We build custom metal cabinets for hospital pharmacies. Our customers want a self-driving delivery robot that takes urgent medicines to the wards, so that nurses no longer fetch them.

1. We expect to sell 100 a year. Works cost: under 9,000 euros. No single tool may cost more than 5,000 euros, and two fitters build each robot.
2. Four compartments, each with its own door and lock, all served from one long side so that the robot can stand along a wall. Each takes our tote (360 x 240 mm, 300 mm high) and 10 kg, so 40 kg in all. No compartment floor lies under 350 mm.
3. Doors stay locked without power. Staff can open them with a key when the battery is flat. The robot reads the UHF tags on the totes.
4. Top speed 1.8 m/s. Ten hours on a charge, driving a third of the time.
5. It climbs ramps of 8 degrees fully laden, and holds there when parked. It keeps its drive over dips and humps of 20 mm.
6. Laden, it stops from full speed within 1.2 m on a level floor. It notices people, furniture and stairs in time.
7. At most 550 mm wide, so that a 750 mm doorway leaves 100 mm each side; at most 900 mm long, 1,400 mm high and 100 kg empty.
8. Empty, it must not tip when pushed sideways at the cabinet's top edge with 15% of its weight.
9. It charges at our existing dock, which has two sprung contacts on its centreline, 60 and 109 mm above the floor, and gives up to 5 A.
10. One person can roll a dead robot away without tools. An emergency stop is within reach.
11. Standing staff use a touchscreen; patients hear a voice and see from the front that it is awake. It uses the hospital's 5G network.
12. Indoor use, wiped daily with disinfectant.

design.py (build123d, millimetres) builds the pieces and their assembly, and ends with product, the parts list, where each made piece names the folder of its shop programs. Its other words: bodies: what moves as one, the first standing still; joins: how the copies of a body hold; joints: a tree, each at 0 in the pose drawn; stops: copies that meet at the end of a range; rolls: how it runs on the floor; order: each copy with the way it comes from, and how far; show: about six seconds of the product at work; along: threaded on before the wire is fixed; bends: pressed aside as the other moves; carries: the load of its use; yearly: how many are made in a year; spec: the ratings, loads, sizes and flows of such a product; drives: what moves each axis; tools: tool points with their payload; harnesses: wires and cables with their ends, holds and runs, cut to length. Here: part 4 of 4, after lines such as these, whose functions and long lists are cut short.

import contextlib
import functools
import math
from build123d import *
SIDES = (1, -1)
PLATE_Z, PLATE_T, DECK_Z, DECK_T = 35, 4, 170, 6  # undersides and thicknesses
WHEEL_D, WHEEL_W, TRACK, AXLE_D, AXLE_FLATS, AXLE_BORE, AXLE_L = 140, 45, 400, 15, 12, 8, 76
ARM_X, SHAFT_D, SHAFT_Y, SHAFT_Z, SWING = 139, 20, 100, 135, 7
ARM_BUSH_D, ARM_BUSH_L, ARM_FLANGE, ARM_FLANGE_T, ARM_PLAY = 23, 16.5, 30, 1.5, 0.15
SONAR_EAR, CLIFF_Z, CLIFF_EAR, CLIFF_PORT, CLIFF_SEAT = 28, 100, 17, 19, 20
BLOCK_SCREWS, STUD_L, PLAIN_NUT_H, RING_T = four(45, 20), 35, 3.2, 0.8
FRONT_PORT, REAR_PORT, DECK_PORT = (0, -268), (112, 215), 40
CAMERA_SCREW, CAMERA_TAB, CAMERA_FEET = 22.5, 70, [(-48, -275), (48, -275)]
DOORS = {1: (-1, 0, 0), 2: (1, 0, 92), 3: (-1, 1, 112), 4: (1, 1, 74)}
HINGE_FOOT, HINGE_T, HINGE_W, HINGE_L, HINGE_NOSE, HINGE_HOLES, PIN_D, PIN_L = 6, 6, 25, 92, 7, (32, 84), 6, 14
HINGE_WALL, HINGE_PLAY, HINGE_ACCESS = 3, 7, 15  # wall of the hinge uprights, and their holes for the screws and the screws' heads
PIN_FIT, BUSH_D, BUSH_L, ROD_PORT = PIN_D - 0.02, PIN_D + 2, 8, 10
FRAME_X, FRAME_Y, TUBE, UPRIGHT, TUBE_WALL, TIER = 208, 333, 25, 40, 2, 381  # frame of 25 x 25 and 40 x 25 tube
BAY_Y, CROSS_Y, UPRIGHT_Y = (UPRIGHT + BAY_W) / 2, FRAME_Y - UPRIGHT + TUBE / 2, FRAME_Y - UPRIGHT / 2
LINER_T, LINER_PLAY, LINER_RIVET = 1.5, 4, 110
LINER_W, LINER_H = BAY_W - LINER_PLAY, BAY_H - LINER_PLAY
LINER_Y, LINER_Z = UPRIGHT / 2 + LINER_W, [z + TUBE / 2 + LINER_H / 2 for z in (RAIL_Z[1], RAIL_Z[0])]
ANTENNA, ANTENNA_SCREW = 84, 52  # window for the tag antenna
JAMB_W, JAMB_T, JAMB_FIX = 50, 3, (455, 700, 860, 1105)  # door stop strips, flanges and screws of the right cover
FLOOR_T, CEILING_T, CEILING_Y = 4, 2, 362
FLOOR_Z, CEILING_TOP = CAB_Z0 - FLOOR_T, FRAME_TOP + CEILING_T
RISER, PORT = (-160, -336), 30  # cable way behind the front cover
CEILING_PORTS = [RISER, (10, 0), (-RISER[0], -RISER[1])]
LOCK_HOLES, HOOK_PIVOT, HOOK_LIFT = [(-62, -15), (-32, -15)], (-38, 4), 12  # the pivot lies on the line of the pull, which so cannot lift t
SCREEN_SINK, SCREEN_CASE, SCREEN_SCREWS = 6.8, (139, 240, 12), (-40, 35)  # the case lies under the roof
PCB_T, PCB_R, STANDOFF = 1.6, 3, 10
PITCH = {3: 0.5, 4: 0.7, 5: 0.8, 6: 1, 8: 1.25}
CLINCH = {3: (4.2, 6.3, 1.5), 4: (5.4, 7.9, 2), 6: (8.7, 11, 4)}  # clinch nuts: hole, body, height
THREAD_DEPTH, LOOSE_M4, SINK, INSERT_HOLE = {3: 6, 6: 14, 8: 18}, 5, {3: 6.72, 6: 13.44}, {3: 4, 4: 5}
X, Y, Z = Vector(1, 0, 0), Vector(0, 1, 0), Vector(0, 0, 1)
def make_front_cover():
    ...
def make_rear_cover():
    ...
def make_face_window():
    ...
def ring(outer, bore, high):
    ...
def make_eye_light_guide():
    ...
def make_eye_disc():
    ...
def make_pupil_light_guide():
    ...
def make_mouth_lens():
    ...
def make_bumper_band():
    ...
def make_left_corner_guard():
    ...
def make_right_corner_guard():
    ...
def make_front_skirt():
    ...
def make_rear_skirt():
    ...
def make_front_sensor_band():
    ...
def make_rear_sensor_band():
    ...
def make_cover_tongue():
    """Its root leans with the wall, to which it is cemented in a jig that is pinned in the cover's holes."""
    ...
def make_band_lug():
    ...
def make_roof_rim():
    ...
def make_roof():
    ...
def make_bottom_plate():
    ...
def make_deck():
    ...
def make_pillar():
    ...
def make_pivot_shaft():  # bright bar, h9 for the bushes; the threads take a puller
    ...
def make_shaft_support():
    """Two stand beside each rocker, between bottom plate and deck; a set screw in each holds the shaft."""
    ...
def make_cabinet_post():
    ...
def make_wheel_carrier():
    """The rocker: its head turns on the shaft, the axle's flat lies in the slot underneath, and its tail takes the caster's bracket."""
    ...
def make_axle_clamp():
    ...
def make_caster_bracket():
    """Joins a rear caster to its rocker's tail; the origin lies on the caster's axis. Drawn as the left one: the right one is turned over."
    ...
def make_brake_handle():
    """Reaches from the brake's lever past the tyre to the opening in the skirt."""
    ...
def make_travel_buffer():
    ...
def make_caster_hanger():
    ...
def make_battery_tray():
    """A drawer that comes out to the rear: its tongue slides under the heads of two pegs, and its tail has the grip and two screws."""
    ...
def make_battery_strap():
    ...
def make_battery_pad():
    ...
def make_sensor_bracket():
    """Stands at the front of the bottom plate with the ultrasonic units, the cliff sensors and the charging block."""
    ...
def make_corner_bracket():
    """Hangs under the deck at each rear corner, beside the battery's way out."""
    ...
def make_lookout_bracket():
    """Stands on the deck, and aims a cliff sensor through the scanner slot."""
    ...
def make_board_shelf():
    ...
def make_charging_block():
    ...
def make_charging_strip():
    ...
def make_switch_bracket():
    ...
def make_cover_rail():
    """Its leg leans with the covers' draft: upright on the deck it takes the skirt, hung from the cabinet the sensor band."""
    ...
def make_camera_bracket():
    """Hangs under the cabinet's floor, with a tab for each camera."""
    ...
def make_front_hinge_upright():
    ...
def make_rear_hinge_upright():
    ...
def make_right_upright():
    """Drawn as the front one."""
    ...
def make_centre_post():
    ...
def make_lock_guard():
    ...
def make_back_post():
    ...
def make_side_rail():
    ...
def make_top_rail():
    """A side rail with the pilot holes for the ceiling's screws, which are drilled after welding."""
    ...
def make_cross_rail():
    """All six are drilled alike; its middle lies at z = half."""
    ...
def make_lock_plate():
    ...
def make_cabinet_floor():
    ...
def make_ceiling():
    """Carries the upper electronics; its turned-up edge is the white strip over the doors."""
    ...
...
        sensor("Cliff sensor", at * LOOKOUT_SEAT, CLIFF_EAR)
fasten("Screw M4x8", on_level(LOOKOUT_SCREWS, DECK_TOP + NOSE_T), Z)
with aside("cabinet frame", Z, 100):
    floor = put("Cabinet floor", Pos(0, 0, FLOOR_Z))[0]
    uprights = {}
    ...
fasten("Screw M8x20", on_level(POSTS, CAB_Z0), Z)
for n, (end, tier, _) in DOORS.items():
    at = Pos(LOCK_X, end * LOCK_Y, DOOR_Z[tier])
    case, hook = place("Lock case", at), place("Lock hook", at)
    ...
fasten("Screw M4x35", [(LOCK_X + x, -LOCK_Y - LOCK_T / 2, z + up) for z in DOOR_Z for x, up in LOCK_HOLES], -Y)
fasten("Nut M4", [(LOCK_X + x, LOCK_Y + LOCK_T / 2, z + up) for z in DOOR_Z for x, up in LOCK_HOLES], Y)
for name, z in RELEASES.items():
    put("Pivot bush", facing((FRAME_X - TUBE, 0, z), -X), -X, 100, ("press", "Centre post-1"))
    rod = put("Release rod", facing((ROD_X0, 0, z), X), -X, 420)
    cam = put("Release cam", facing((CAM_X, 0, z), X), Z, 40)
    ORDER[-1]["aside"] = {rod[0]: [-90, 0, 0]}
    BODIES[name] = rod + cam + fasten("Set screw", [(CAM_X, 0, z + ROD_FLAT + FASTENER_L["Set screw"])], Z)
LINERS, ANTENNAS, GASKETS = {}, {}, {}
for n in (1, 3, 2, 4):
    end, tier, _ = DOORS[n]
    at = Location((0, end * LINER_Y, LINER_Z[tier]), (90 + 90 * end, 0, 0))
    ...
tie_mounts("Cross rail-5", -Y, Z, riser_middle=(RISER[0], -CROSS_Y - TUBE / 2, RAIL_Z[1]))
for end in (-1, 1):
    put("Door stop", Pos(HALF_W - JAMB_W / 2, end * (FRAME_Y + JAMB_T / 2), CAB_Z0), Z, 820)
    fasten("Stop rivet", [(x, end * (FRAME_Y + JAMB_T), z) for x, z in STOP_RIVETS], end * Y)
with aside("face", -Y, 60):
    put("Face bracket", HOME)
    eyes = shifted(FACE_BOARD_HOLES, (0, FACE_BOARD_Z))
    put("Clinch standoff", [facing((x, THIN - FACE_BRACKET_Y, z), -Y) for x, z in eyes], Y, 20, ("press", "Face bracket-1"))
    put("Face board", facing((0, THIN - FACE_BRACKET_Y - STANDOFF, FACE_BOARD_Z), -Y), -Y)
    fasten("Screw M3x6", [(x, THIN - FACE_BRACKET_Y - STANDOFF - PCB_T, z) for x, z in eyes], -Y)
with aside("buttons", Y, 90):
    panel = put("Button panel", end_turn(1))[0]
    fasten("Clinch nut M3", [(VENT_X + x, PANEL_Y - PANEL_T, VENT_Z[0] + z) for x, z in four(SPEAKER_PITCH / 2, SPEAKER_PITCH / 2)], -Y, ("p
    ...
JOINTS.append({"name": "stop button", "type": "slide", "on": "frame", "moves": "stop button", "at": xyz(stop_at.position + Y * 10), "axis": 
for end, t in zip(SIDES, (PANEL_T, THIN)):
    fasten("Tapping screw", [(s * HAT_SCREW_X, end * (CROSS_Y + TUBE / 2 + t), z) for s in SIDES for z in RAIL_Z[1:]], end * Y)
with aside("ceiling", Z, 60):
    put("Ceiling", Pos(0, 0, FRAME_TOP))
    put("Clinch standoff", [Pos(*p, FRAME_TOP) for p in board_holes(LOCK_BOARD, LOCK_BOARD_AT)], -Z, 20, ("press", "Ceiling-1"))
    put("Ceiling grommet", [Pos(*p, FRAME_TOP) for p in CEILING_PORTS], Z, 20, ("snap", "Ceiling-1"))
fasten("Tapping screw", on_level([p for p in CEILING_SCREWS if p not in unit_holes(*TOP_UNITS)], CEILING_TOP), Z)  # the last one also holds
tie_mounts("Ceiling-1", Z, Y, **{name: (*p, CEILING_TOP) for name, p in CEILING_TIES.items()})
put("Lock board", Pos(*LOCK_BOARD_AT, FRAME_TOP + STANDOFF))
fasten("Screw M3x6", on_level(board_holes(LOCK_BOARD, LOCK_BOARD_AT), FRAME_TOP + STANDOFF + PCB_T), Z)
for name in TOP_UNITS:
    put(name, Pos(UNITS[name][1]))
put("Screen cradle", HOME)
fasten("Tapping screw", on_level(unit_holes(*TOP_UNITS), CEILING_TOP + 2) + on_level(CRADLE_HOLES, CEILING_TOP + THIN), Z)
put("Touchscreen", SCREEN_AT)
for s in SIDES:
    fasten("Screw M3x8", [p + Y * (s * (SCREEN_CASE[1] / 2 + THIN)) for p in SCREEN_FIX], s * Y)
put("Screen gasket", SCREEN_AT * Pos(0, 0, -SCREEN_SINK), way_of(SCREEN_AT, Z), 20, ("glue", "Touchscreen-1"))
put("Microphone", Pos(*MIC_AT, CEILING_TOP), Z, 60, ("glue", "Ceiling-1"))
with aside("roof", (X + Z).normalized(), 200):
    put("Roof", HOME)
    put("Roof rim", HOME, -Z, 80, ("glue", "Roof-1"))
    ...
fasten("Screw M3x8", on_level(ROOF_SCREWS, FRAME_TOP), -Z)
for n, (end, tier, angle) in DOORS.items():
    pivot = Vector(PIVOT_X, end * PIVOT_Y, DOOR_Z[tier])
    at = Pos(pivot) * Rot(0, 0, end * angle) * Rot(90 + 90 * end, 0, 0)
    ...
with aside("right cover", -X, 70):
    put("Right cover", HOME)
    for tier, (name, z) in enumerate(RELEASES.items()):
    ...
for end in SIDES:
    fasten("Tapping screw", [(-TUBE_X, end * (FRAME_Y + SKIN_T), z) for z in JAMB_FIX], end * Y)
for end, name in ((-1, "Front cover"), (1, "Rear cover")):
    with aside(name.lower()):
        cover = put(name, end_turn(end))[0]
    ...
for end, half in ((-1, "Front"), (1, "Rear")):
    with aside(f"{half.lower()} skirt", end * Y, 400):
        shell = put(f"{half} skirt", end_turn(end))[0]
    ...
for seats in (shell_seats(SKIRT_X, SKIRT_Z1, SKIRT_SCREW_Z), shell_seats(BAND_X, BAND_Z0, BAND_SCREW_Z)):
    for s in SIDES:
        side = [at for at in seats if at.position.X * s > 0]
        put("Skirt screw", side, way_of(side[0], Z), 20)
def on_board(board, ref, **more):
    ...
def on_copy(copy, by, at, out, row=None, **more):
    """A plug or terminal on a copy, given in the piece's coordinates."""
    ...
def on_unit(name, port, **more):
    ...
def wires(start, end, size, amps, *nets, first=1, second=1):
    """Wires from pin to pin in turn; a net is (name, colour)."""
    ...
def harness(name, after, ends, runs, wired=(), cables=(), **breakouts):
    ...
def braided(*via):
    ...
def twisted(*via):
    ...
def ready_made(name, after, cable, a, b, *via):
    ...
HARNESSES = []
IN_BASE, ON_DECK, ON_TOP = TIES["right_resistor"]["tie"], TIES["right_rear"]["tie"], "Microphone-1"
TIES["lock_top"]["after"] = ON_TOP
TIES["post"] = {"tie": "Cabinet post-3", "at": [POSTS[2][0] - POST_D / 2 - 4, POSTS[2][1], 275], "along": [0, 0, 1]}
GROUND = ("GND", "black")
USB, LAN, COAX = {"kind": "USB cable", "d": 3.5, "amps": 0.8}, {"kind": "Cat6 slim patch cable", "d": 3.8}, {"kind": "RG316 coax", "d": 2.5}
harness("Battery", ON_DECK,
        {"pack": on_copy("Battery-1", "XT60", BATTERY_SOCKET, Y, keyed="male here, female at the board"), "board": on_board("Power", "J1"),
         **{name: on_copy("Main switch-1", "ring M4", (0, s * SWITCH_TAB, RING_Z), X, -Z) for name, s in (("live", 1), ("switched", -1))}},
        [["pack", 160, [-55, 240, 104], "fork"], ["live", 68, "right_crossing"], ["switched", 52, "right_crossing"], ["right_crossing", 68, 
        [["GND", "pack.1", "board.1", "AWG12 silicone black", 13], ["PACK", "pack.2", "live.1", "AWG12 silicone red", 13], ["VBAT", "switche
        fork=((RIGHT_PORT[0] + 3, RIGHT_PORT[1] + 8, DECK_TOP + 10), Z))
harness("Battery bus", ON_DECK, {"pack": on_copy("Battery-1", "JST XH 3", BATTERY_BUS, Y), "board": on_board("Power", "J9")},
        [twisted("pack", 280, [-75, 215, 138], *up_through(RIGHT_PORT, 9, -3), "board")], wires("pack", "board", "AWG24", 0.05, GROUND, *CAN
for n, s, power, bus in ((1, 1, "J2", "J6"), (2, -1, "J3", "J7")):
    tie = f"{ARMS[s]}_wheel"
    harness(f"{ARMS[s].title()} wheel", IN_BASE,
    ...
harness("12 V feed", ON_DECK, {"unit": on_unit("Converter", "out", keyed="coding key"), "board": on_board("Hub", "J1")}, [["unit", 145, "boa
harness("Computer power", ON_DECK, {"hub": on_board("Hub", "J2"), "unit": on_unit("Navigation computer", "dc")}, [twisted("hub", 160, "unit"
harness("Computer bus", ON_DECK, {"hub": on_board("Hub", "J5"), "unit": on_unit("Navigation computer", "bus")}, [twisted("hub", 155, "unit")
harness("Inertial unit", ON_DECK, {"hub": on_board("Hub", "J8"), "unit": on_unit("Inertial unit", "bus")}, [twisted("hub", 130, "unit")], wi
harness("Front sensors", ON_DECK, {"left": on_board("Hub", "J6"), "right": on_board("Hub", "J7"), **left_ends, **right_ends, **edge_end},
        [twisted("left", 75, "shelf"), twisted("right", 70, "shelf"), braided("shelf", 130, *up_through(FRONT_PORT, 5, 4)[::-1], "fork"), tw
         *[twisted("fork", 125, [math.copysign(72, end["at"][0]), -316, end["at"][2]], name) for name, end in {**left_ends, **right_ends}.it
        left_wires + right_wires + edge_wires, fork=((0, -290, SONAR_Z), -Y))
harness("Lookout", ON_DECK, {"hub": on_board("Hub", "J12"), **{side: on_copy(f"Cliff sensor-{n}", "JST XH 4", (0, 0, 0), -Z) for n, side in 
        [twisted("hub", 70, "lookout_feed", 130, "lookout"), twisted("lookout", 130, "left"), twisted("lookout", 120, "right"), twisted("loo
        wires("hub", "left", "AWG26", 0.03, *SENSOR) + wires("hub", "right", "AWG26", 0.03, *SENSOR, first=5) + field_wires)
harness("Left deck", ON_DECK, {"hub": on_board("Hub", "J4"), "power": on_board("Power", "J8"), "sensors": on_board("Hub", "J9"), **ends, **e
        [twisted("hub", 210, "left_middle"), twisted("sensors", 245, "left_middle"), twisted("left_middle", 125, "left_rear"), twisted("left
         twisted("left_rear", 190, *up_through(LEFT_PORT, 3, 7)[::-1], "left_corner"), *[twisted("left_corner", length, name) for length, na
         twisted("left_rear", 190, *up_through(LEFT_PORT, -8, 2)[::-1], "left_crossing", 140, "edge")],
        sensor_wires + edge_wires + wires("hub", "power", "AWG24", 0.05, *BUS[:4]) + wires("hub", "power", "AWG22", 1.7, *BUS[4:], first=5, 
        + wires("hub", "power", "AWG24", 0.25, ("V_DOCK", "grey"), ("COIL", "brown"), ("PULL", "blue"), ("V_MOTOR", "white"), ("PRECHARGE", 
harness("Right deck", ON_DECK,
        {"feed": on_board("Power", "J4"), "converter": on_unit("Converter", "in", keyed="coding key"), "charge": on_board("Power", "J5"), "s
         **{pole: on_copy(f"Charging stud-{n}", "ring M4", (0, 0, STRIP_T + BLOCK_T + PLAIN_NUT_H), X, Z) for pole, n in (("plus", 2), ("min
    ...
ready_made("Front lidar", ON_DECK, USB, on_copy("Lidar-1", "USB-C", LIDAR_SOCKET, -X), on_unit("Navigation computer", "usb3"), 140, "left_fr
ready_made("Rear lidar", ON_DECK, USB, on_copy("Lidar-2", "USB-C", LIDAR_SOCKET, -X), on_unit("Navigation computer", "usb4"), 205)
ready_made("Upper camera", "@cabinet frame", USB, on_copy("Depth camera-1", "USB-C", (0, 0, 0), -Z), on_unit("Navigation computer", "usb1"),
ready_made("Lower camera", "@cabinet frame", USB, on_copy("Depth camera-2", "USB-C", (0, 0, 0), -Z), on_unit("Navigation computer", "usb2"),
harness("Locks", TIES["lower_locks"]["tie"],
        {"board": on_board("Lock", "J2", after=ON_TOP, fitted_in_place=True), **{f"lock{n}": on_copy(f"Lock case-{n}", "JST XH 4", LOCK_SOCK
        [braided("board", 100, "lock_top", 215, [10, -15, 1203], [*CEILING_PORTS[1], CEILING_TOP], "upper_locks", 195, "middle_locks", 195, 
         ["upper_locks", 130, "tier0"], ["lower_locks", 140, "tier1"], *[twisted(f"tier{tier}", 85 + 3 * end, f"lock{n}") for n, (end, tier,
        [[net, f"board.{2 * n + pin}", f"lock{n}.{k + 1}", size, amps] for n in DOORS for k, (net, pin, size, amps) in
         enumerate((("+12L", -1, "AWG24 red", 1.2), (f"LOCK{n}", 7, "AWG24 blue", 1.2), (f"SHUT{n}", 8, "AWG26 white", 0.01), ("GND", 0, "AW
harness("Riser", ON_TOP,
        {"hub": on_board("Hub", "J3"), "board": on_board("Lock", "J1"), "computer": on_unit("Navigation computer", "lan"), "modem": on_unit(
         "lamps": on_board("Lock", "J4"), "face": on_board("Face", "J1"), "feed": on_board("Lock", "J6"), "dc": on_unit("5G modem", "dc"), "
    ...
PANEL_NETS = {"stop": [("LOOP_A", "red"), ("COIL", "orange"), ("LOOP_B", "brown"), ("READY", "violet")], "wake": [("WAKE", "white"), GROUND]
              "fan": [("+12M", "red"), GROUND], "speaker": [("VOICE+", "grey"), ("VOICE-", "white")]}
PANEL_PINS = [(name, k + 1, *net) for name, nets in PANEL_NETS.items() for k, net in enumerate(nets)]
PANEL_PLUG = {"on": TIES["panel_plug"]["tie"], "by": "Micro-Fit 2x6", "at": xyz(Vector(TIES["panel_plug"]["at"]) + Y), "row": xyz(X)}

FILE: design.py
harness("Panel", TIES["panel"]["tie"],
        {"plug": {**PANEL_PLUG, "out": xyz(-Z), "mates": "Rear panel.socket", "after": ON_TOP}, "speaker": on_copy("Speaker-1", "solder", (0, -27, -12), -Y, pitch=8), "fan": on_copy("Fan-1", "lead", (20, 30, 12), Y),
         "stop": on_copy("Emergency stop body-1", "solder", (0, 0, -STOP_DEPTH), -Z, pins={str(k + 1): xyz((stop_at * Pos(*p, -STOP_DEPTH)).position) for k, p in enumerate(STOP_TAGS)}),
         **{name: on_copy(copy, "solder", (0, 0, -37), -Z, pitch=9.5) for name, copy in (("wake", "Push button-1"), ("free", "Key switch-1"))}},
        [braided("plug", 110, "panel"), ["panel", 120, "stop"], twisted("panel", 75, "wake"), twisted("panel", 185, "free"), twisted("panel", 145, "fan"), twisted("panel", 55, "speaker")],
        [[net, f"plug.{k + 1}", f"{name}.{pin}", f"AWG24 {colour}", 0.5] for k, (name, pin, net, colour) in enumerate(PANEL_PINS)])
harness("Rear panel", ON_TOP,
        {"board": on_board("Lock", "J3"), "amplifier": on_unit("Display computer", "speaker"), "socket": {**PANEL_PLUG, "out": xyz(Z), "mates": "Panel.plug", "fitted_in_place": True}},
        [braided("board", 130, "panel_front", 145, "panel_middle", 185, "panel_rear", 250, [140, 315, 1204], [*CEILING_PORTS[2], CEILING_TOP], "socket"), twisted("panel_rear", 105, "amplifier")],
        wires("board", "socket", "AWG24", 0.25, *[pin[2:] for pin in PANEL_PINS[:10]]) + wires("amplifier", "socket", "AWG24", 0.5, *PANEL_NETS["speaker"], second=11))
harness("Display power", ON_TOP, {"board": on_board("Lock", "J5"), "unit": on_unit("Display computer", "dc")}, [twisted("board", 120, "display_feed", 142, "unit")],
        wires("board", "unit", "AWG22", 1.4, ("+12D", "yellow"), GROUND) + wires("board", "unit", "AWG26", 0.01, ("TX", "green"), ("RX", "white"), first=3, second=3))
harness("Microphone", ON_TOP, {"mic": on_copy("Microphone-1", "lead", (-11, 0, 5), -X), "unit": on_unit("Display computer", "mic")}, [["mic", 425, [60, -135, 1196], [45, -60, 1180], [48, 70, 1180], [56, 105, 1195], "unit"]],
        cables=[{"kind": "2x0.08 screened cable", "d": 2, "from": "mic", "to": "unit", "cores": [["MIC+", "1", "1", "red", 0.001], ["MIC-", "2", "2", "white", 0.001]]}])
ready_made("Screen", ON_TOP, USB, on_copy("Touchscreen-1", "USB-C", SCREEN_SOCKET, -X), on_unit("Display computer", "screen"), 120)
ready_made("Tag reader", ON_TOP, USB, on_unit("Tag reader", "usb"), on_unit("Display computer", "reader"), 100)
ready_made("Display network", ON_TOP, LAN, on_unit("5G modem", "lan"), on_unit("Display computer", "lan"), 90)
for n, (end, tier, _) in DOORS.items():
    over_the_edge = [-213, end * (30 if tier else 70), CEILING_TOP]
    via = [230, f"coax{n}low", 152, f"coax{n}middle", 147, f"coax{n}high", 140, over_the_edge] if tier else [125, f"coax{n}high", 153, over_the_edge]
    ready_made(f"Antenna {n}", ON_TOP, COAX, on_copy(ANTENNAS[n], "lead", (0, ANTENNA_SCREW + 6, 6), Y), on_unit("Tag reader", f"rf{n}"), *via)


def made(name, material, finish):
    return {"folder": name.lower().replace(" ", "_"), "material": material, "finish": finish}


def bought(name, material, finish, grams, **more):
    return {"bought": name, "material": material, "finish": finish, "grams": grams, **more}


def thread(d, start, end, male=False, pitch=None):
    return {"male": male, "d": d, "pitch": pitch or PITCH[d], "from": list(start), "to": list(end)}


def back_threads(points):
    return [thread(3, (*p, 0), (*p, 8)) for p in points]


HUB_MOTOR = "hub servo motor wheel 140 mm, 48 V 5.5 A, 8.5 N m, direct drive, with built-in CAN drive, magnetic encoder and spring-applied brake of 9 N m (coil 12 V 10 W, hand release lever with detent and drive-inhibit switch), IP65"
CASTER = "apparatus swivel castor 75 x 25, non-marking polyurethane tread, plate 77 x 67, 75 kg"
LOCK = "solenoid cabinet lock 12 V 1.2 A, sprung hook, holds 1000 N, with position sensor switch, spring ejector, release tail and JST XH socket"
KEY_LOCK = "key cylinder 19 x 16 with a D socket, keyed alike"
STOP_BUTTON = "emergency stop switch for a 22 mm hole, mushroom head 40 mm, twist release, 2 NC contacts with solder tags"
SCREEN_MID = -SCREEN_SINK - SCREEN_CASE[2] / 2
MADE = {
    "Bottom plate": ("mild steel S235", "black paint"),
    "Deck": ("aluminium 6061-T6", "aluminium"),
    "Pillar": ("free-cutting steel 11SMnPb30", "zinc steel"),
    "Pivot shaft": ("stainless steel 303", "stainless steel"),
    "Shaft support": ("aluminium 6061-T6", "aluminium"),
    "Cabinet post": ("free-cutting steel 11SMnPb30", "blackened steel"),
    "Wheel carrier": ("aluminium 6061-T6", "aluminium"),
    "Axle clamp": ("aluminium 6061-T6", "aluminium"),
    "Caster bracket": ("structural steel S355", "zinc steel"),
    "Brake handle": ("aluminium 6061-T6", "red paint"),
    "Lookout bracket": ("steel DC01", "black paint"),
    "Travel buffer": ("rubber NR", "black rubber"),
    "Caster hanger": ("mild steel S235", "black paint"),
    "Battery tray": ("steel DC01", "zinc steel"),
    "Battery strap": ("steel DC01", "zinc steel"),
    "Battery pad": ("foam", "black rubber"),
    "Sensor bracket": ("steel DC01", "zinc steel"),
    "Corner bracket": ("steel DC01", "zinc steel"),
    "Board shelf": ("aluminium 5052-H32", "black paint"),
    "Charging block": ("acetal (POM)", "black plastic"),
    "Charging strip": ("copper", "copper"),
    "Switch bracket": ("steel DC01", "zinc steel"),
    "Cover rail": ("steel DC01", "zinc steel"),
    "Camera bracket": ("steel DC01", "zinc steel"),
    "Cabinet floor": ("aluminium 5052-H32", "#4b514f paint"),
    "Front hinge upright": ("aluminium 6063-T6", "#4b514f paint"),
    "Rear hinge upright": ("aluminium 6063-T6", "#4b514f paint"),
    "Right upright": ("aluminium 6063-T6", "#4b514f paint"),
    "Centre post": ("aluminium 6063-T6", "#4b514f paint"),
    "Back post": ("aluminium 6063-T6", "#4b514f paint"),
    "Lock guard": ("aluminium 6063-T6", "#4b514f paint"),
    "Side rail": ("aluminium 6063-T6", "#4b514f paint"),
    "Top rail": ("aluminium 6063-T6", "#4b514f paint"),
    "Cross rail": ("aluminium 6063-T6", "#4b514f paint"),
    "Lock plate": ("aluminium 5052-H32", "#4b514f paint"),
    "Band lug": ("aluminium 5052-H32", "#4b514f paint"),
    "Ceiling": ("aluminium 5052-H32", "white paint"),
    "Liner shell": ("aluminium 5052-H32", "#4b514f paint"),
    "Liner wall": ("aluminium 5052-H32", "#4b514f paint"),
    "Door gasket": ("rubber EPDM", "#4b514f plastic"),
    "Screen gasket": ("foam", "black rubber"),
    "Door stop": ("aluminium 5052-H32", "white paint"),
    "Face bracket": ("steel DC01", "zinc steel"),
    "Button panel": ("steel DC01", "yellow paint"),
    "Screen cradle": ("steel DC01", "zinc steel"),
    "Release rod": ("stainless steel 303", "stainless steel"),
    "Release cam": ("brass C360", "brass"),
    "Door skin": ("aluminium 5052-H32", "white paint"),
    "Hinge stile": ("aluminium 6063-T6", "aluminium"),
    "Lock stile": ("aluminium 6063-T6", "aluminium"),
    "Door inner face": ("ABS", "#555d5a plastic"),
    "Lock hatch": ("aluminium 5052-H32", "#4b514f paint"),
    "Striker": ("alloy steel 42CrMo4", "blackened steel"),
    "Hinge bracket": ("stainless steel 304", "stainless steel"),
    "Front cover": ("ABS", "white plastic"),
    "Rear cover": ("ABS", "white plastic"),
    "Right cover": ("aluminium 5052-H32", "white paint"),
    "Cover block": ("ABS", "white plastic"),
    "Face window": ("acrylic", "#0d1412 plastic"),
    "Eye light guide": ("acrylic", "white plastic"),
    "Eye disc": ("acrylic", "#0d1412 plastic"),
    "Pupil light guide": ("acrylic", "light grey plastic"),
    "Mouth lens": ("acrylic", "#8c1c2c plastic"),
    "Bumper band": ("ABS", "#232d63 plastic"),
    "Left corner guard": ("ABS", "#232d63 plastic"),
    "Right corner guard": ("ABS", "#232d63 plastic"),
    "Roof": ("ABS", "white plastic"),
    "Roof rim": ("ABS", "#232d63 plastic"),
    "Roof post": ("ABS", "white plastic"),
    "Roof hook": ("ABS", "white plastic"),
    "Roof block": ("ABS", "white plastic"),
    "Front skirt": ("ABS", "white plastic"),
    "Rear skirt": ("ABS", "white plastic"),
    "Front sensor band": ("ABS", "white plastic"),
    "Rear sensor band": ("ABS", "white plastic"),
    "Cover tongue": ("ABS", "white plastic"),
    "Power board": ("FR4", "green plastic"),
    "Hub board": ("FR4", "green plastic"),
    "Lock board": ("FR4", "green plastic"),
    "Face board": ("FR4", "black plastic"),
}
BOUGHT = {
    "Hub motor stator": bought(HUB_MOTOR, "steel", "steel", 1550),
    "Hub motor brake": bought(HUB_MOTOR, "steel", "zinc steel", 900),
    "Hub motor brake lever": bought(HUB_MOTOR, "steel", "zinc steel", 95),
    "Hub motor bearing": bought(HUB_MOTOR, "bearing steel", "steel", 45),
    "Hub motor rotor": bought(HUB_MOTOR, "aluminium", "black paint", 1450),
    "Drive tyre": bought(HUB_MOTOR, "polyurethane rubber", "black rubber", 200),
    "Caster plate": bought(CASTER, "zinc steel", "zinc steel", 153),
    "Caster fork": bought(CASTER, "zinc steel", "zinc steel", 194),
    "Caster wheel": bought(CASTER, "rubber", "dark grey plastic", 87),
    "Arm bush": bought("flanged plain bush 20 x 23 x 16.5, flange 30, plastic", "filled pa6 with solid lubricant", "dark grey plastic", 3.06),
    "Pivot bush": bought("flanged plain bush 6 x 8 x 8, flange 12, plastic", "filled pa6 with solid lubricant", "dark grey plastic", 0.35),
    "Battery": bought("LiFePO4 battery pack 48 V 22 Ah, 1056 Wh, with BMS protection, 50 A peak, thermistor and charge gauge on CAN, IP54", "ABS", "blue plastic", 10400),
    "Braking resistor": bought("aluminium-housed braking resistor 15 ohm 50 W, both solder lugs at one end", "aluminium", "gold", 35),
    "Main switch": bought("rocker switch and circuit breaker, battery isolator, one pole, 80 V DC 20 A, long delay, studs M4, snap-in for a 16 x 37 cut-out", "pa6", "black plastic", 30),
    "Ultrasonic sensor": bought("ultrasonic range sensor, two heads, RS485, 12 V 0.3 W", "ABS", "black plastic", 22, threads=back_threads([(s * SONAR_EAR, 0) for s in SIDES])),
    "Cliff sensor": bought("infrared time-of-flight floor sensor, 0.03 to 4 m, 2 degree beam, 100 Hz, RS485, 12 V 0.3 W", "ABS", "black plastic", 12, threads=back_threads([(s * CLIFF_EAR, 0) for s in SIDES])),
    "Bumper mat": bought("pressure-sensitive switch mat, 3 mm, cut to size, self-adhesive, 8.2 kohm end resistor, JST PH socket", "PVC", "#232d63 plastic", 90),
    "Skirt switch strip": bought("pressure-sensitive switch strip 10 x 4, made to outline, self-adhesive, 8.2 kohm end resistor, JST PH socket", "TPE rubber", "white plastic", 50),
    "Depth camera": bought("stereo depth camera 90 x 25 x 25, USB 5 V 2.5 W", "aluminium", "black paint", 75, threads=back_threads([(s * CAMERA_SCREW, 0) for s in SIDES])),
    "Lidar": bought("2D navigation lidar, 360 degrees, 40 m, with a stop field whose output contact (30 V 100 mA) is closed while it is clear, USB 5 V 2 W", "PC", "black plastic", 110),
    "Navigation computer": bought("fanless industrial computer with CAN and RS485, 12 V 20 W", "aluminium", "dark grey paint", 1000),
    "Converter": bought("DC-DC converter 48 V to 12 V, 120 W", "aluminium", "aluminium", 280),
    "Inertial unit": bought("six-axis inertial sensor, RS485, 12 V 0.3 W", "aluminium", "red paint", 40),
    "Display computer": bought("display computer with audio amplifier, 12 V 8 W", "aluminium", "dark grey paint", 380),
    "5G modem": bought("5G router with built-in antennas, 12 V 5 W", "ABS", "grey plastic", 180),
    "Tag reader": bought("UHF RFID reader, four ports, USB 5 V 4 W", "aluminium", "aluminium", 130),
    "Tag antenna": bought("UHF RFID panel antenna with coaxial lead", "ABS", "grey plastic", 90, threads=back_threads([(0, s * ANTENNA_SCREW) for s in SIDES])),
    "Touchscreen": bought("10.1 inch touch display module, USB-C, 5 V 4 W", "aluminium", "#55585c paint", 560,
                          threads=[thread(3, (u, s * SCREEN_CASE[1] / 2, SCREEN_MID), (u, s * (SCREEN_CASE[1] / 2 - 8), SCREEN_MID)) for u in SCREEN_SCREWS for s in SIDES]),
    "Microphone": bought("microphone module with sound tube, adhesive foot and lead", "ABS", "black plastic", 6),
    "Lock case": bought(LOCK, "zinc steel", "zinc steel", 130),
    "Lock hook": bought(LOCK, "hardened steel", "blackened steel", 40),
    "Key lock barrel": bought(KEY_LOCK, "zinc die-cast", "chrome", 18, threads=[thread(19, (0, 0, 0), (0, 0, -16), True, 1)]),
    "Key lock plug": bought(KEY_LOCK, "zinc die-cast", "chrome", 22),
    "Emergency stop body": bought(STOP_BUTTON, "pa6", "black plastic", 22, threads=[thread(22, (0, 0, -13), (0, 0, -0.5), True, 1.5)]),
    "Emergency stop head": bought(STOP_BUTTON, "pa6", "red plastic", 14),
    "Emergency stop nut": bought(STOP_BUTTON, "pa6", "grey plastic", 4, threads=[thread(22, (0, 0, 0), (0, 0, 6), False, 1.5)]),
    "Push button": bought("panel push button 19 mm, momentary, flush, 5 A", "stainless steel 304", "stainless steel", 25, threads=[thread(19, (0, 0, 0), (0, 0, -16), True, 1)]),
    "Key switch": bought("panel key switch 19 mm, spring return, 1 A, keyed alike with the key cylinders", "zinc die-cast", "chrome", 35, threads=[thread(19, (0, 0, 0), (0, 0, -16), True, 1)]),
    "Panel nut": bought("panel nut M19 x 1", "nickel brass", "nickel", 4, threads=[thread(19, (0, 0, 0), (0, 0, 3), False, 1)]),
    "Speaker": bought("voice loudspeaker, square frame 66 mm, 8 ohm, 5 W", "zinc steel", "black paint", 138),
    "Fan": bought("case fan 60 x 15, 12 V 1.5 W, with leads", "pbt, glass-filled", "black plastic", 41),
    "Deck grommet": bought("rubber grommet for a 40 mm hole, 40 x 32, 6 mm panel", "rubber", "black rubber", 8),
    "Floor bushing": bought("nylon snap-in cable bushing for a 30 mm hole, bore 24, 4 mm panel", "pa6", "black plastic", 1.6, flexible=True),
    "Ceiling grommet": bought("rubber grommet for a 30 mm hole, 30 x 22, 2 mm panel", "rubber", "black rubber", 4.2),
    "Tie mount": bought("self-adhesive cable tie mount 19 x 19", "pa6", "white plastic", 1),
    "Hex standoff": bought("male-female hexagon standoff M3 x 10 + 6, 5.5 across flats, brass", "brass", "brass", 2.23, threads=[thread(3, (0, 0, 0), (0, 0, -6), True), thread(3, (0, 0, 10), (0, 0, 4))]),
    "Liner rivet": bought("blind rivet 4 x 8, dome, aluminium, grip 3 to 5", "aluminium AlMg3.5", "aluminium", 0.7, set=True),
    "Hatch rivet": bought("blind rivet 4 x 6, dome, aluminium, grip 1 to 3", "aluminium AlMg3.5", "aluminium", 0.6, set=True),
    "Stop rivet": bought("blind rivet 4 x 10, dome, stainless, grip 4.5 to 6.5", "stainless steel 304", "stainless steel", 1.4, set=True),
    "Plain nut M4": {"bought": "ISO4032 M4"}, "Nut M4": {"bought": "ISO10511 M4"}, "Nut M6": {"bought": "ISO7040 M6"}, "Nut M8": {"bought": "ISO7040 M8"},
    **{f"Clinch nut M{d}": {"bought": f"CLINCH M{d}"} for d in CLINCH}, "Clinch standoff": {"bought": "STANDOFF M3x10"}, "Charging stud": {"bought": f"STUD M4x{STUD_L}"},
    "Tray stud": {"bought": "STUD M4x10"}, **{f"Insert M{d}": {"bought": f"INSERT M{d}x{2 * d}"} for d in INSERT_HOLE},
    "Hinge pin": {"bought": f"ISO2338 {PIN_D}x{PIN_L}", "material": "stainless steel 303", "finish": "stainless steel"},
    **{name: {"bought": f"{standard} {'' if standard == 'TAPPING' else 'M'}{d}x{length}"} for name, (standard, d, length) in SCREWS.items() if standard not in ("ISO7380-2", *SHOULDERS)},
    "Hinge screw": bought("flanged button head screw M6 x 8, flange 13.6, stainless A2", "stainless steel 304", "stainless steel", 3.7, threads=[thread(6, (0, 0, 0), (0, 0, -8), True)]),
    "Skirt screw": bought("flanged button head screw M4 x 8, flange 9, stainless A2", "stainless steel 304", "stainless steel", 1.4, threads=[thread(4, (0, 0, 0), (0, 0, -8), True)]),
    "Cover peg screw": bought("shoulder screw 5 x 6, M4, 12.9", "alloy steel 12.9", "blackened steel", 3.4, threads=[thread(4, (0, 0, -2), (0, 0, -8), True)]),
    "Tray peg screw": bought("shoulder screw 5 x 2, M4, 12.9", "alloy steel 12.9", "blackened steel", 2.7, threads=[thread(4, (0, 0, 0), (0, 0, -6), True)]),
}
LATCHES = [f"latch {n}" for n in DOORS]


def copies(name, piece):
    return [at * piece for at in PLACES[name]]


if __name__ == "__main__":
    assembly = Compound(children=[
        *copies("Bottom plate", make_bottom_plate()),  # Bottom plate
        *copies("Deck", make_deck()),  # Deck
        *copies("Pillar", make_pillar()),  # Pillar
        *copies("Pivot shaft", make_pivot_shaft()),  # Pivot shaft
        *copies("Shaft support", make_shaft_support()),  # Shaft support
        *copies("Cabinet post", make_cabinet_post()),  # Cabinet post
        *copies("Wheel carrier", make_wheel_carrier()),  # Wheel carrier
        *copies("Axle clamp", make_axle_clamp()),  # Axle clamp
        *copies("Caster bracket", make_caster_bracket()),  # Caster bracket
        *copies("Brake handle", make_brake_handle()),  # Brake handle
        *copies("Lookout bracket", make_lookout_bracket()),  # Lookout bracket
        *copies("Travel buffer", make_travel_buffer()),  # Travel buffer
        *copies("Caster hanger", make_caster_hanger()),  # Caster hanger
        *copies("Battery tray", make_battery_tray()),  # Battery tray
        *copies("Battery strap", make_battery_strap()),  # Battery strap
        *copies("Battery pad", make_battery_pad()),  # Battery pad
        *copies("Sensor bracket", make_sensor_bracket()),  # Sensor bracket
        *copies("Corner bracket", make_corner_bracket()),  # Corner bracket
        *copies("Board shelf", make_board_shelf()),  # Board shelf
        *copies("Charging block", make_charging_block()),  # Charging block
        *copies("Charging strip", make_charging_strip()),  # Charging strip
        *copies("Switch bracket", make_switch_bracket()),  # Switch bracket
        *copies("Cover rail", make_cover_rail()),  # Cover rail
        *copies("Camera bracket", make_camera_bracket()),  # Camera bracket
        *copies("Cabinet floor", make_cabinet_floor()),  # Cabinet floor
        *copies("Front hinge upright", make_front_hinge_upright()),  # Front hinge upright
        *copies("Rear hinge upright", make_rear_hinge_upright()),  # Rear hinge upright
        *copies("Right upright", make_right_upright()),  # Right upright
        *copies("Centre post", make_centre_post()),  # Centre post
        *copies("Back post", make_back_post()),  # Back post
        *copies("Lock guard", make_lock_guard()),  # Lock guard
        *copies("Side rail", make_side_rail()),  # Side rail
        *copies("Top rail", make_top_rail()),  # Top rail
        *copies("Cross rail", make_cross_rail()),  # Cross rail
        *copies("Lock plate", make_lock_plate()),  # Lock plate
        *copies("Band lug", make_band_lug()),  # Band lug
        *copies("Ceiling", make_ceiling()),  # Ceiling
        *copies("Liner shell", make_liner_shell()),  # Liner shell
        *copies("Liner wall", make_liner_wall()),  # Liner wall
        *copies("Door gasket", make_door_gasket()),  # Door gasket
        *copies("Screen gasket", make_screen_gasket()),  # Screen gasket
        *copies("Door stop", make_door_stop()),  # Door stop
        *copies("Face bracket", make_face_bracket()),  # Face bracket
        *copies("Button panel", make_button_panel()),  # Button panel
        *copies("Screen cradle", make_screen_cradle()),  # Screen cradle
        *copies("Release rod", make_release_rod()),  # Release rod
        *copies("Release cam", make_release_cam()),  # Release cam
        *copies("Door skin", make_door_skin()),  # Door skin
        *copies("Hinge stile", make_hinge_stile()),  # Hinge stile
        *copies("Lock stile", make_lock_stile()),  # Lock stile
        *copies("Door inner face", make_door_inner_face()),  # Door inner face
        *copies("Lock hatch", make_lock_hatch()),  # Lock hatch
        *copies("Striker", make_striker()),  # Striker
        *copies("Hinge bracket", make_hinge_bracket()),  # Hinge bracket
        *copies("Front cover", make_front_cover()),  # Front cover
        *copies("Rear cover", make_rear_cover()),  # Rear cover
        *copies("Right cover", make_right_cover()),  # Right cover
        *copies("Cover block", make_cover_block()),  # Cover block
        *copies("Face window", make_face_window()),  # Face window
        *copies("Eye light guide", make_eye_light_guide()),  # Eye light guide
        *copies("Eye disc", make_eye_disc()),  # Eye disc
        *copies("Pupil light guide", make_pupil_light_guide()),  # Pupil light guide
        *copies("Mouth lens", make_mouth_lens()),  # Mouth lens
        *copies("Bumper band", make_bumper_band()),  # Bumper band
        *copies("Left corner guard", make_left_corner_guard()),  # Left corner guard
        *copies("Right corner guard", make_right_corner_guard()),  # Right corner guard
        *copies("Roof", make_roof()),  # Roof
        *copies("Roof rim", make_roof_rim()),  # Roof rim
        *copies("Roof post", make_roof_post()),  # Roof post
        *copies("Roof hook", make_roof_hook()),  # Roof hook
        *copies("Roof block", make_roof_block()),  # Roof block
        *copies("Front skirt", make_front_skirt()),  # Front skirt
        *copies("Rear skirt", make_rear_skirt()),  # Rear skirt
        *copies("Front sensor band", make_front_sensor_band()),  # Front sensor band
        *copies("Rear sensor band", make_rear_sensor_band()),  # Rear sensor band
        *copies("Cover tongue", make_cover_tongue()),  # Cover tongue
        *copies("Power board", make_power_board()),  # Power board
        *copies("Hub board", make_hub_board()),  # Hub board
        *copies("Lock board", make_lock_board()),  # Lock board
        *copies("Face board", make_face_board()),  # Face board
        *copies("Hub motor stator", make_hub_stator()),  # Hub motor stator
        *copies("Hub motor brake", make_hub_brake()),  # Hub motor brake
        *copies("Hub motor brake lever", make_brake_lever()),  # Hub motor brake lever
        *copies("Hub motor rotor", make_hub_rotor()),  # Hub motor rotor
        *copies("Hub motor bearing", ring(35, AXLE_D, 11)),  # Hub motor bearing
        *copies("Drive tyre", make_tyre()),  # Drive tyre
        *copies("Caster plate", make_caster_plate()),  # Caster plate
        *copies("Caster fork", make_caster_fork()),  # Caster fork
        *copies("Caster wheel", make_caster_wheel()),  # Caster wheel
        *copies("Arm bush", flanged_bush(SHAFT_D, ARM_BUSH_D, ARM_BUSH_L, ARM_FLANGE)),  # Arm bush
        *copies("Pivot bush", flanged_bush(PIN_D, BUSH_D, BUSH_L, 12)),  # Pivot bush
        *copies("Battery", make_battery()),  # Battery
        *copies("Braking resistor", make_braking_resistor()),  # Braking resistor
        *copies("Main switch", make_main_switch()),  # Main switch
        *copies("Ultrasonic sensor", make_ultrasonic_sensor()),  # Ultrasonic sensor
        *copies("Cliff sensor", make_cliff_sensor()),  # Cliff sensor
        *copies("Bumper mat", make_bumper_mat()),  # Bumper mat
        *copies("Skirt switch strip", make_skirt_switch()),  # Skirt switch strip
        *copies("Depth camera", make_depth_camera()),  # Depth camera
        *copies("Lidar", make_lidar()),  # Lidar
        *copies("Navigation computer", cased_unit("Navigation computer", 20)),  # Navigation computer
        *copies("Converter", cased_unit("Converter", 7)),  # Converter
        *copies("Inertial unit", cased_unit("Inertial unit")),  # Inertial unit
        *copies("Display computer", cased_unit("Display computer", 15)),  # Display computer
        *copies("5G modem", cased_unit("5G modem")),  # 5G modem
        *copies("Tag reader", cased_unit("Tag reader")),  # Tag reader
        *copies("Tag antenna", make_tag_antenna()),  # Tag antenna
        *copies("Touchscreen", make_touchscreen()),  # Touchscreen
        *copies("Microphone", make_microphone()),  # Microphone
        *copies("Lock case", make_lock_case()),  # Lock case
        *copies("Lock hook", make_lock_hook()),  # Lock hook
        *copies("Key lock barrel", make_key_barrel()),  # Key lock barrel
        *copies("Key lock plug", make_key_plug()),  # Key lock plug
        *copies("Emergency stop body", make_stop_body()),  # Emergency stop body
        *copies("Emergency stop head", make_stop_head()),  # Emergency stop head
        *copies("Emergency stop nut", ring(29, 22, 6)),  # Emergency stop nut
        *copies("Push button", make_push_button()),  # Push button
        *copies("Key switch", make_key_switch()),  # Key switch
        *copies("Speaker", make_speaker()),  # Speaker
        *copies("Fan", make_fan()),  # Fan
        *copies("Deck grommet", grommet(DECK_PORT, DECK_T)),  # Deck grommet
        *copies("Floor bushing", make_floor_bushing()),  # Floor bushing
        *copies("Ceiling grommet", grommet(PORT, CEILING_T)),  # Ceiling grommet
        *copies("Tie mount", make_tie_mount()),  # Tie mount
        *copies("Panel nut", nut(19, 22, 3)),  # Panel nut
        *copies("Nut M4", nut(4, 7, 3.2, 1.8)),  # Nut M4
        *copies("Nut M6", nut(6, 10, 5.2, 1.8)),  # Nut M6
        *copies("Nut M8", nut(8, 13, 6.8, 2.4)),  # Nut M8
        *copies("Plain nut M4", nut(4, 7, PLAIN_NUT_H)),  # Plain nut M4
        *copies("Clinch nut M3", clinch_nut(3)),  # Clinch nut M3
        *copies("Clinch nut M4", clinch_nut(4)),  # Clinch nut M4
        *copies("Clinch nut M6", clinch_nut(6)),  # Clinch nut M6
        *copies("Clinch standoff", ring(4.2, 3, STANDOFF)),  # Clinch standoff
        *copies("Hex standoff", make_hex_standoff()),  # Hex standoff
        *copies("Charging stud", ring(4, 0, STUD_L)),  # Charging stud
        *copies("Tray stud", ring(4, 0, 10)),  # Tray stud
        *copies("Insert M3", insert(3)),  # Insert M3
        *copies("Insert M4", insert(4)),  # Insert M4
        *copies("Hinge pin", make_hinge_pin()),  # Hinge pin
        *copies("Liner rivet", blind_rivet(LINER_T + TUBE_WALL)),  # Liner rivet
        *copies("Hatch rivet", blind_rivet(2 * LINER_T)),  # Hatch rivet
        *copies("Stop rivet", blind_rivet(JAMB_T + HINGE_WALL)),  # Stop rivet
        *copies("Screw M3x6", screw(*SCREWS["Screw M3x6"])),  # Screw M3x6
        *copies("Screw M3x8", screw(*SCREWS["Screw M3x8"])),  # Screw M3x8
        *copies("Screw M3x20", screw(*SCREWS["Screw M3x20"])),  # Screw M3x20
        *copies("Screw M4x8", screw(*SCREWS["Screw M4x8"])),  # Screw M4x8
        *copies("Screw M4x10", screw(*SCREWS["Screw M4x10"])),  # Screw M4x10
        *copies("Screw M4x20", screw(*SCREWS["Screw M4x20"])),  # Screw M4x20
        *copies("Screw M4x35", screw(*SCREWS["Screw M4x35"])),  # Screw M4x35
        *copies("Hinge screw", screw(*SCREWS["Hinge screw"])),  # Hinge screw
        *copies("Cover peg screw", screw(*SCREWS["Cover peg screw"])),  # Cover peg screw
        *copies("Tray peg screw", screw(*SCREWS["Tray peg screw"])),  # Tray peg screw
        *copies("Screw M6x16", screw(*SCREWS["Screw M6x16"])),  # Screw M6x16
        *copies("Clamp screw", screw(*SCREWS["Clamp screw"])),  # Clamp screw
        *copies("Skirt screw", screw(*SCREWS["Skirt screw"])),  # Skirt screw
        *copies("Screw M8x20", screw(*SCREWS["Screw M8x20"])),  # Screw M8x20
        *copies("Screw M8x16", screw(*SCREWS["Screw M8x16"])),  # Screw M8x16
        *copies("Door screw", screw(*SCREWS["Door screw"])),  # Door screw
        *copies("Set screw", screw(*SCREWS["Set screw"])),  # Set screw
        *copies("Tapping screw", screw(*SCREWS["Tapping screw"])),  # Tapping screw
    ])

product = {
    "name": "Hospital medicine delivery robot",
    "yearly": 100,
    "pieces": {**{name: made(name, *how) for name, how in MADE.items()}, **BOUGHT},
    "bodies": BODIES,
    "joins": JOINS,
    "joints": JOINTS,
    "stops": STOPS,
    "bends": [[GASKETS[n], f"Door inner face-{n}"] for n in DOORS],
    "drives": DRIVES,
    "rolls": {"along": [0, -1, 0], "wheels": WHEELS},
    "tools": [{"on": LINERS[n][0], "at": [0, end * BAY_Y, LINER_Z[tier] - LINER_H / 2 + LINER_T], "payload_kg": 10} for n, (end, tier, _) in DOORS.items()],
    "carries": [{"on": [LINERS[n][0]], "newtons": 100} for n in DOORS],
    "harnesses": HARNESSES,
    "order": ORDER,
    "show": [
        {"move": {latch: HOOK_LIFT for latch in LATCHES}, "seconds": 0.3},
        {"move": {f"door {n}": -angle for n, (_, _, angle) in DOORS.items() if angle}, "seconds": 1.5},
        {"move": {latch: 0 for latch in LATCHES}, "seconds": 0.3},
        {"move": {"roll": 700}, "seconds": 2},
        {"move": {"latch 1": HOOK_LIFT}, "seconds": 0.2},
        {"move": {"door 1": 100}, "seconds": 1},
        {"move": {"latch 1": 0, "latch 4": HOOK_LIFT}, "seconds": 0.2},
        {"move": {"door 4": 20}, "seconds": 1},
    ],
    "spec": {"grams": 82000, "volts": 48, "watts": 80, "run_hours": 10},
}
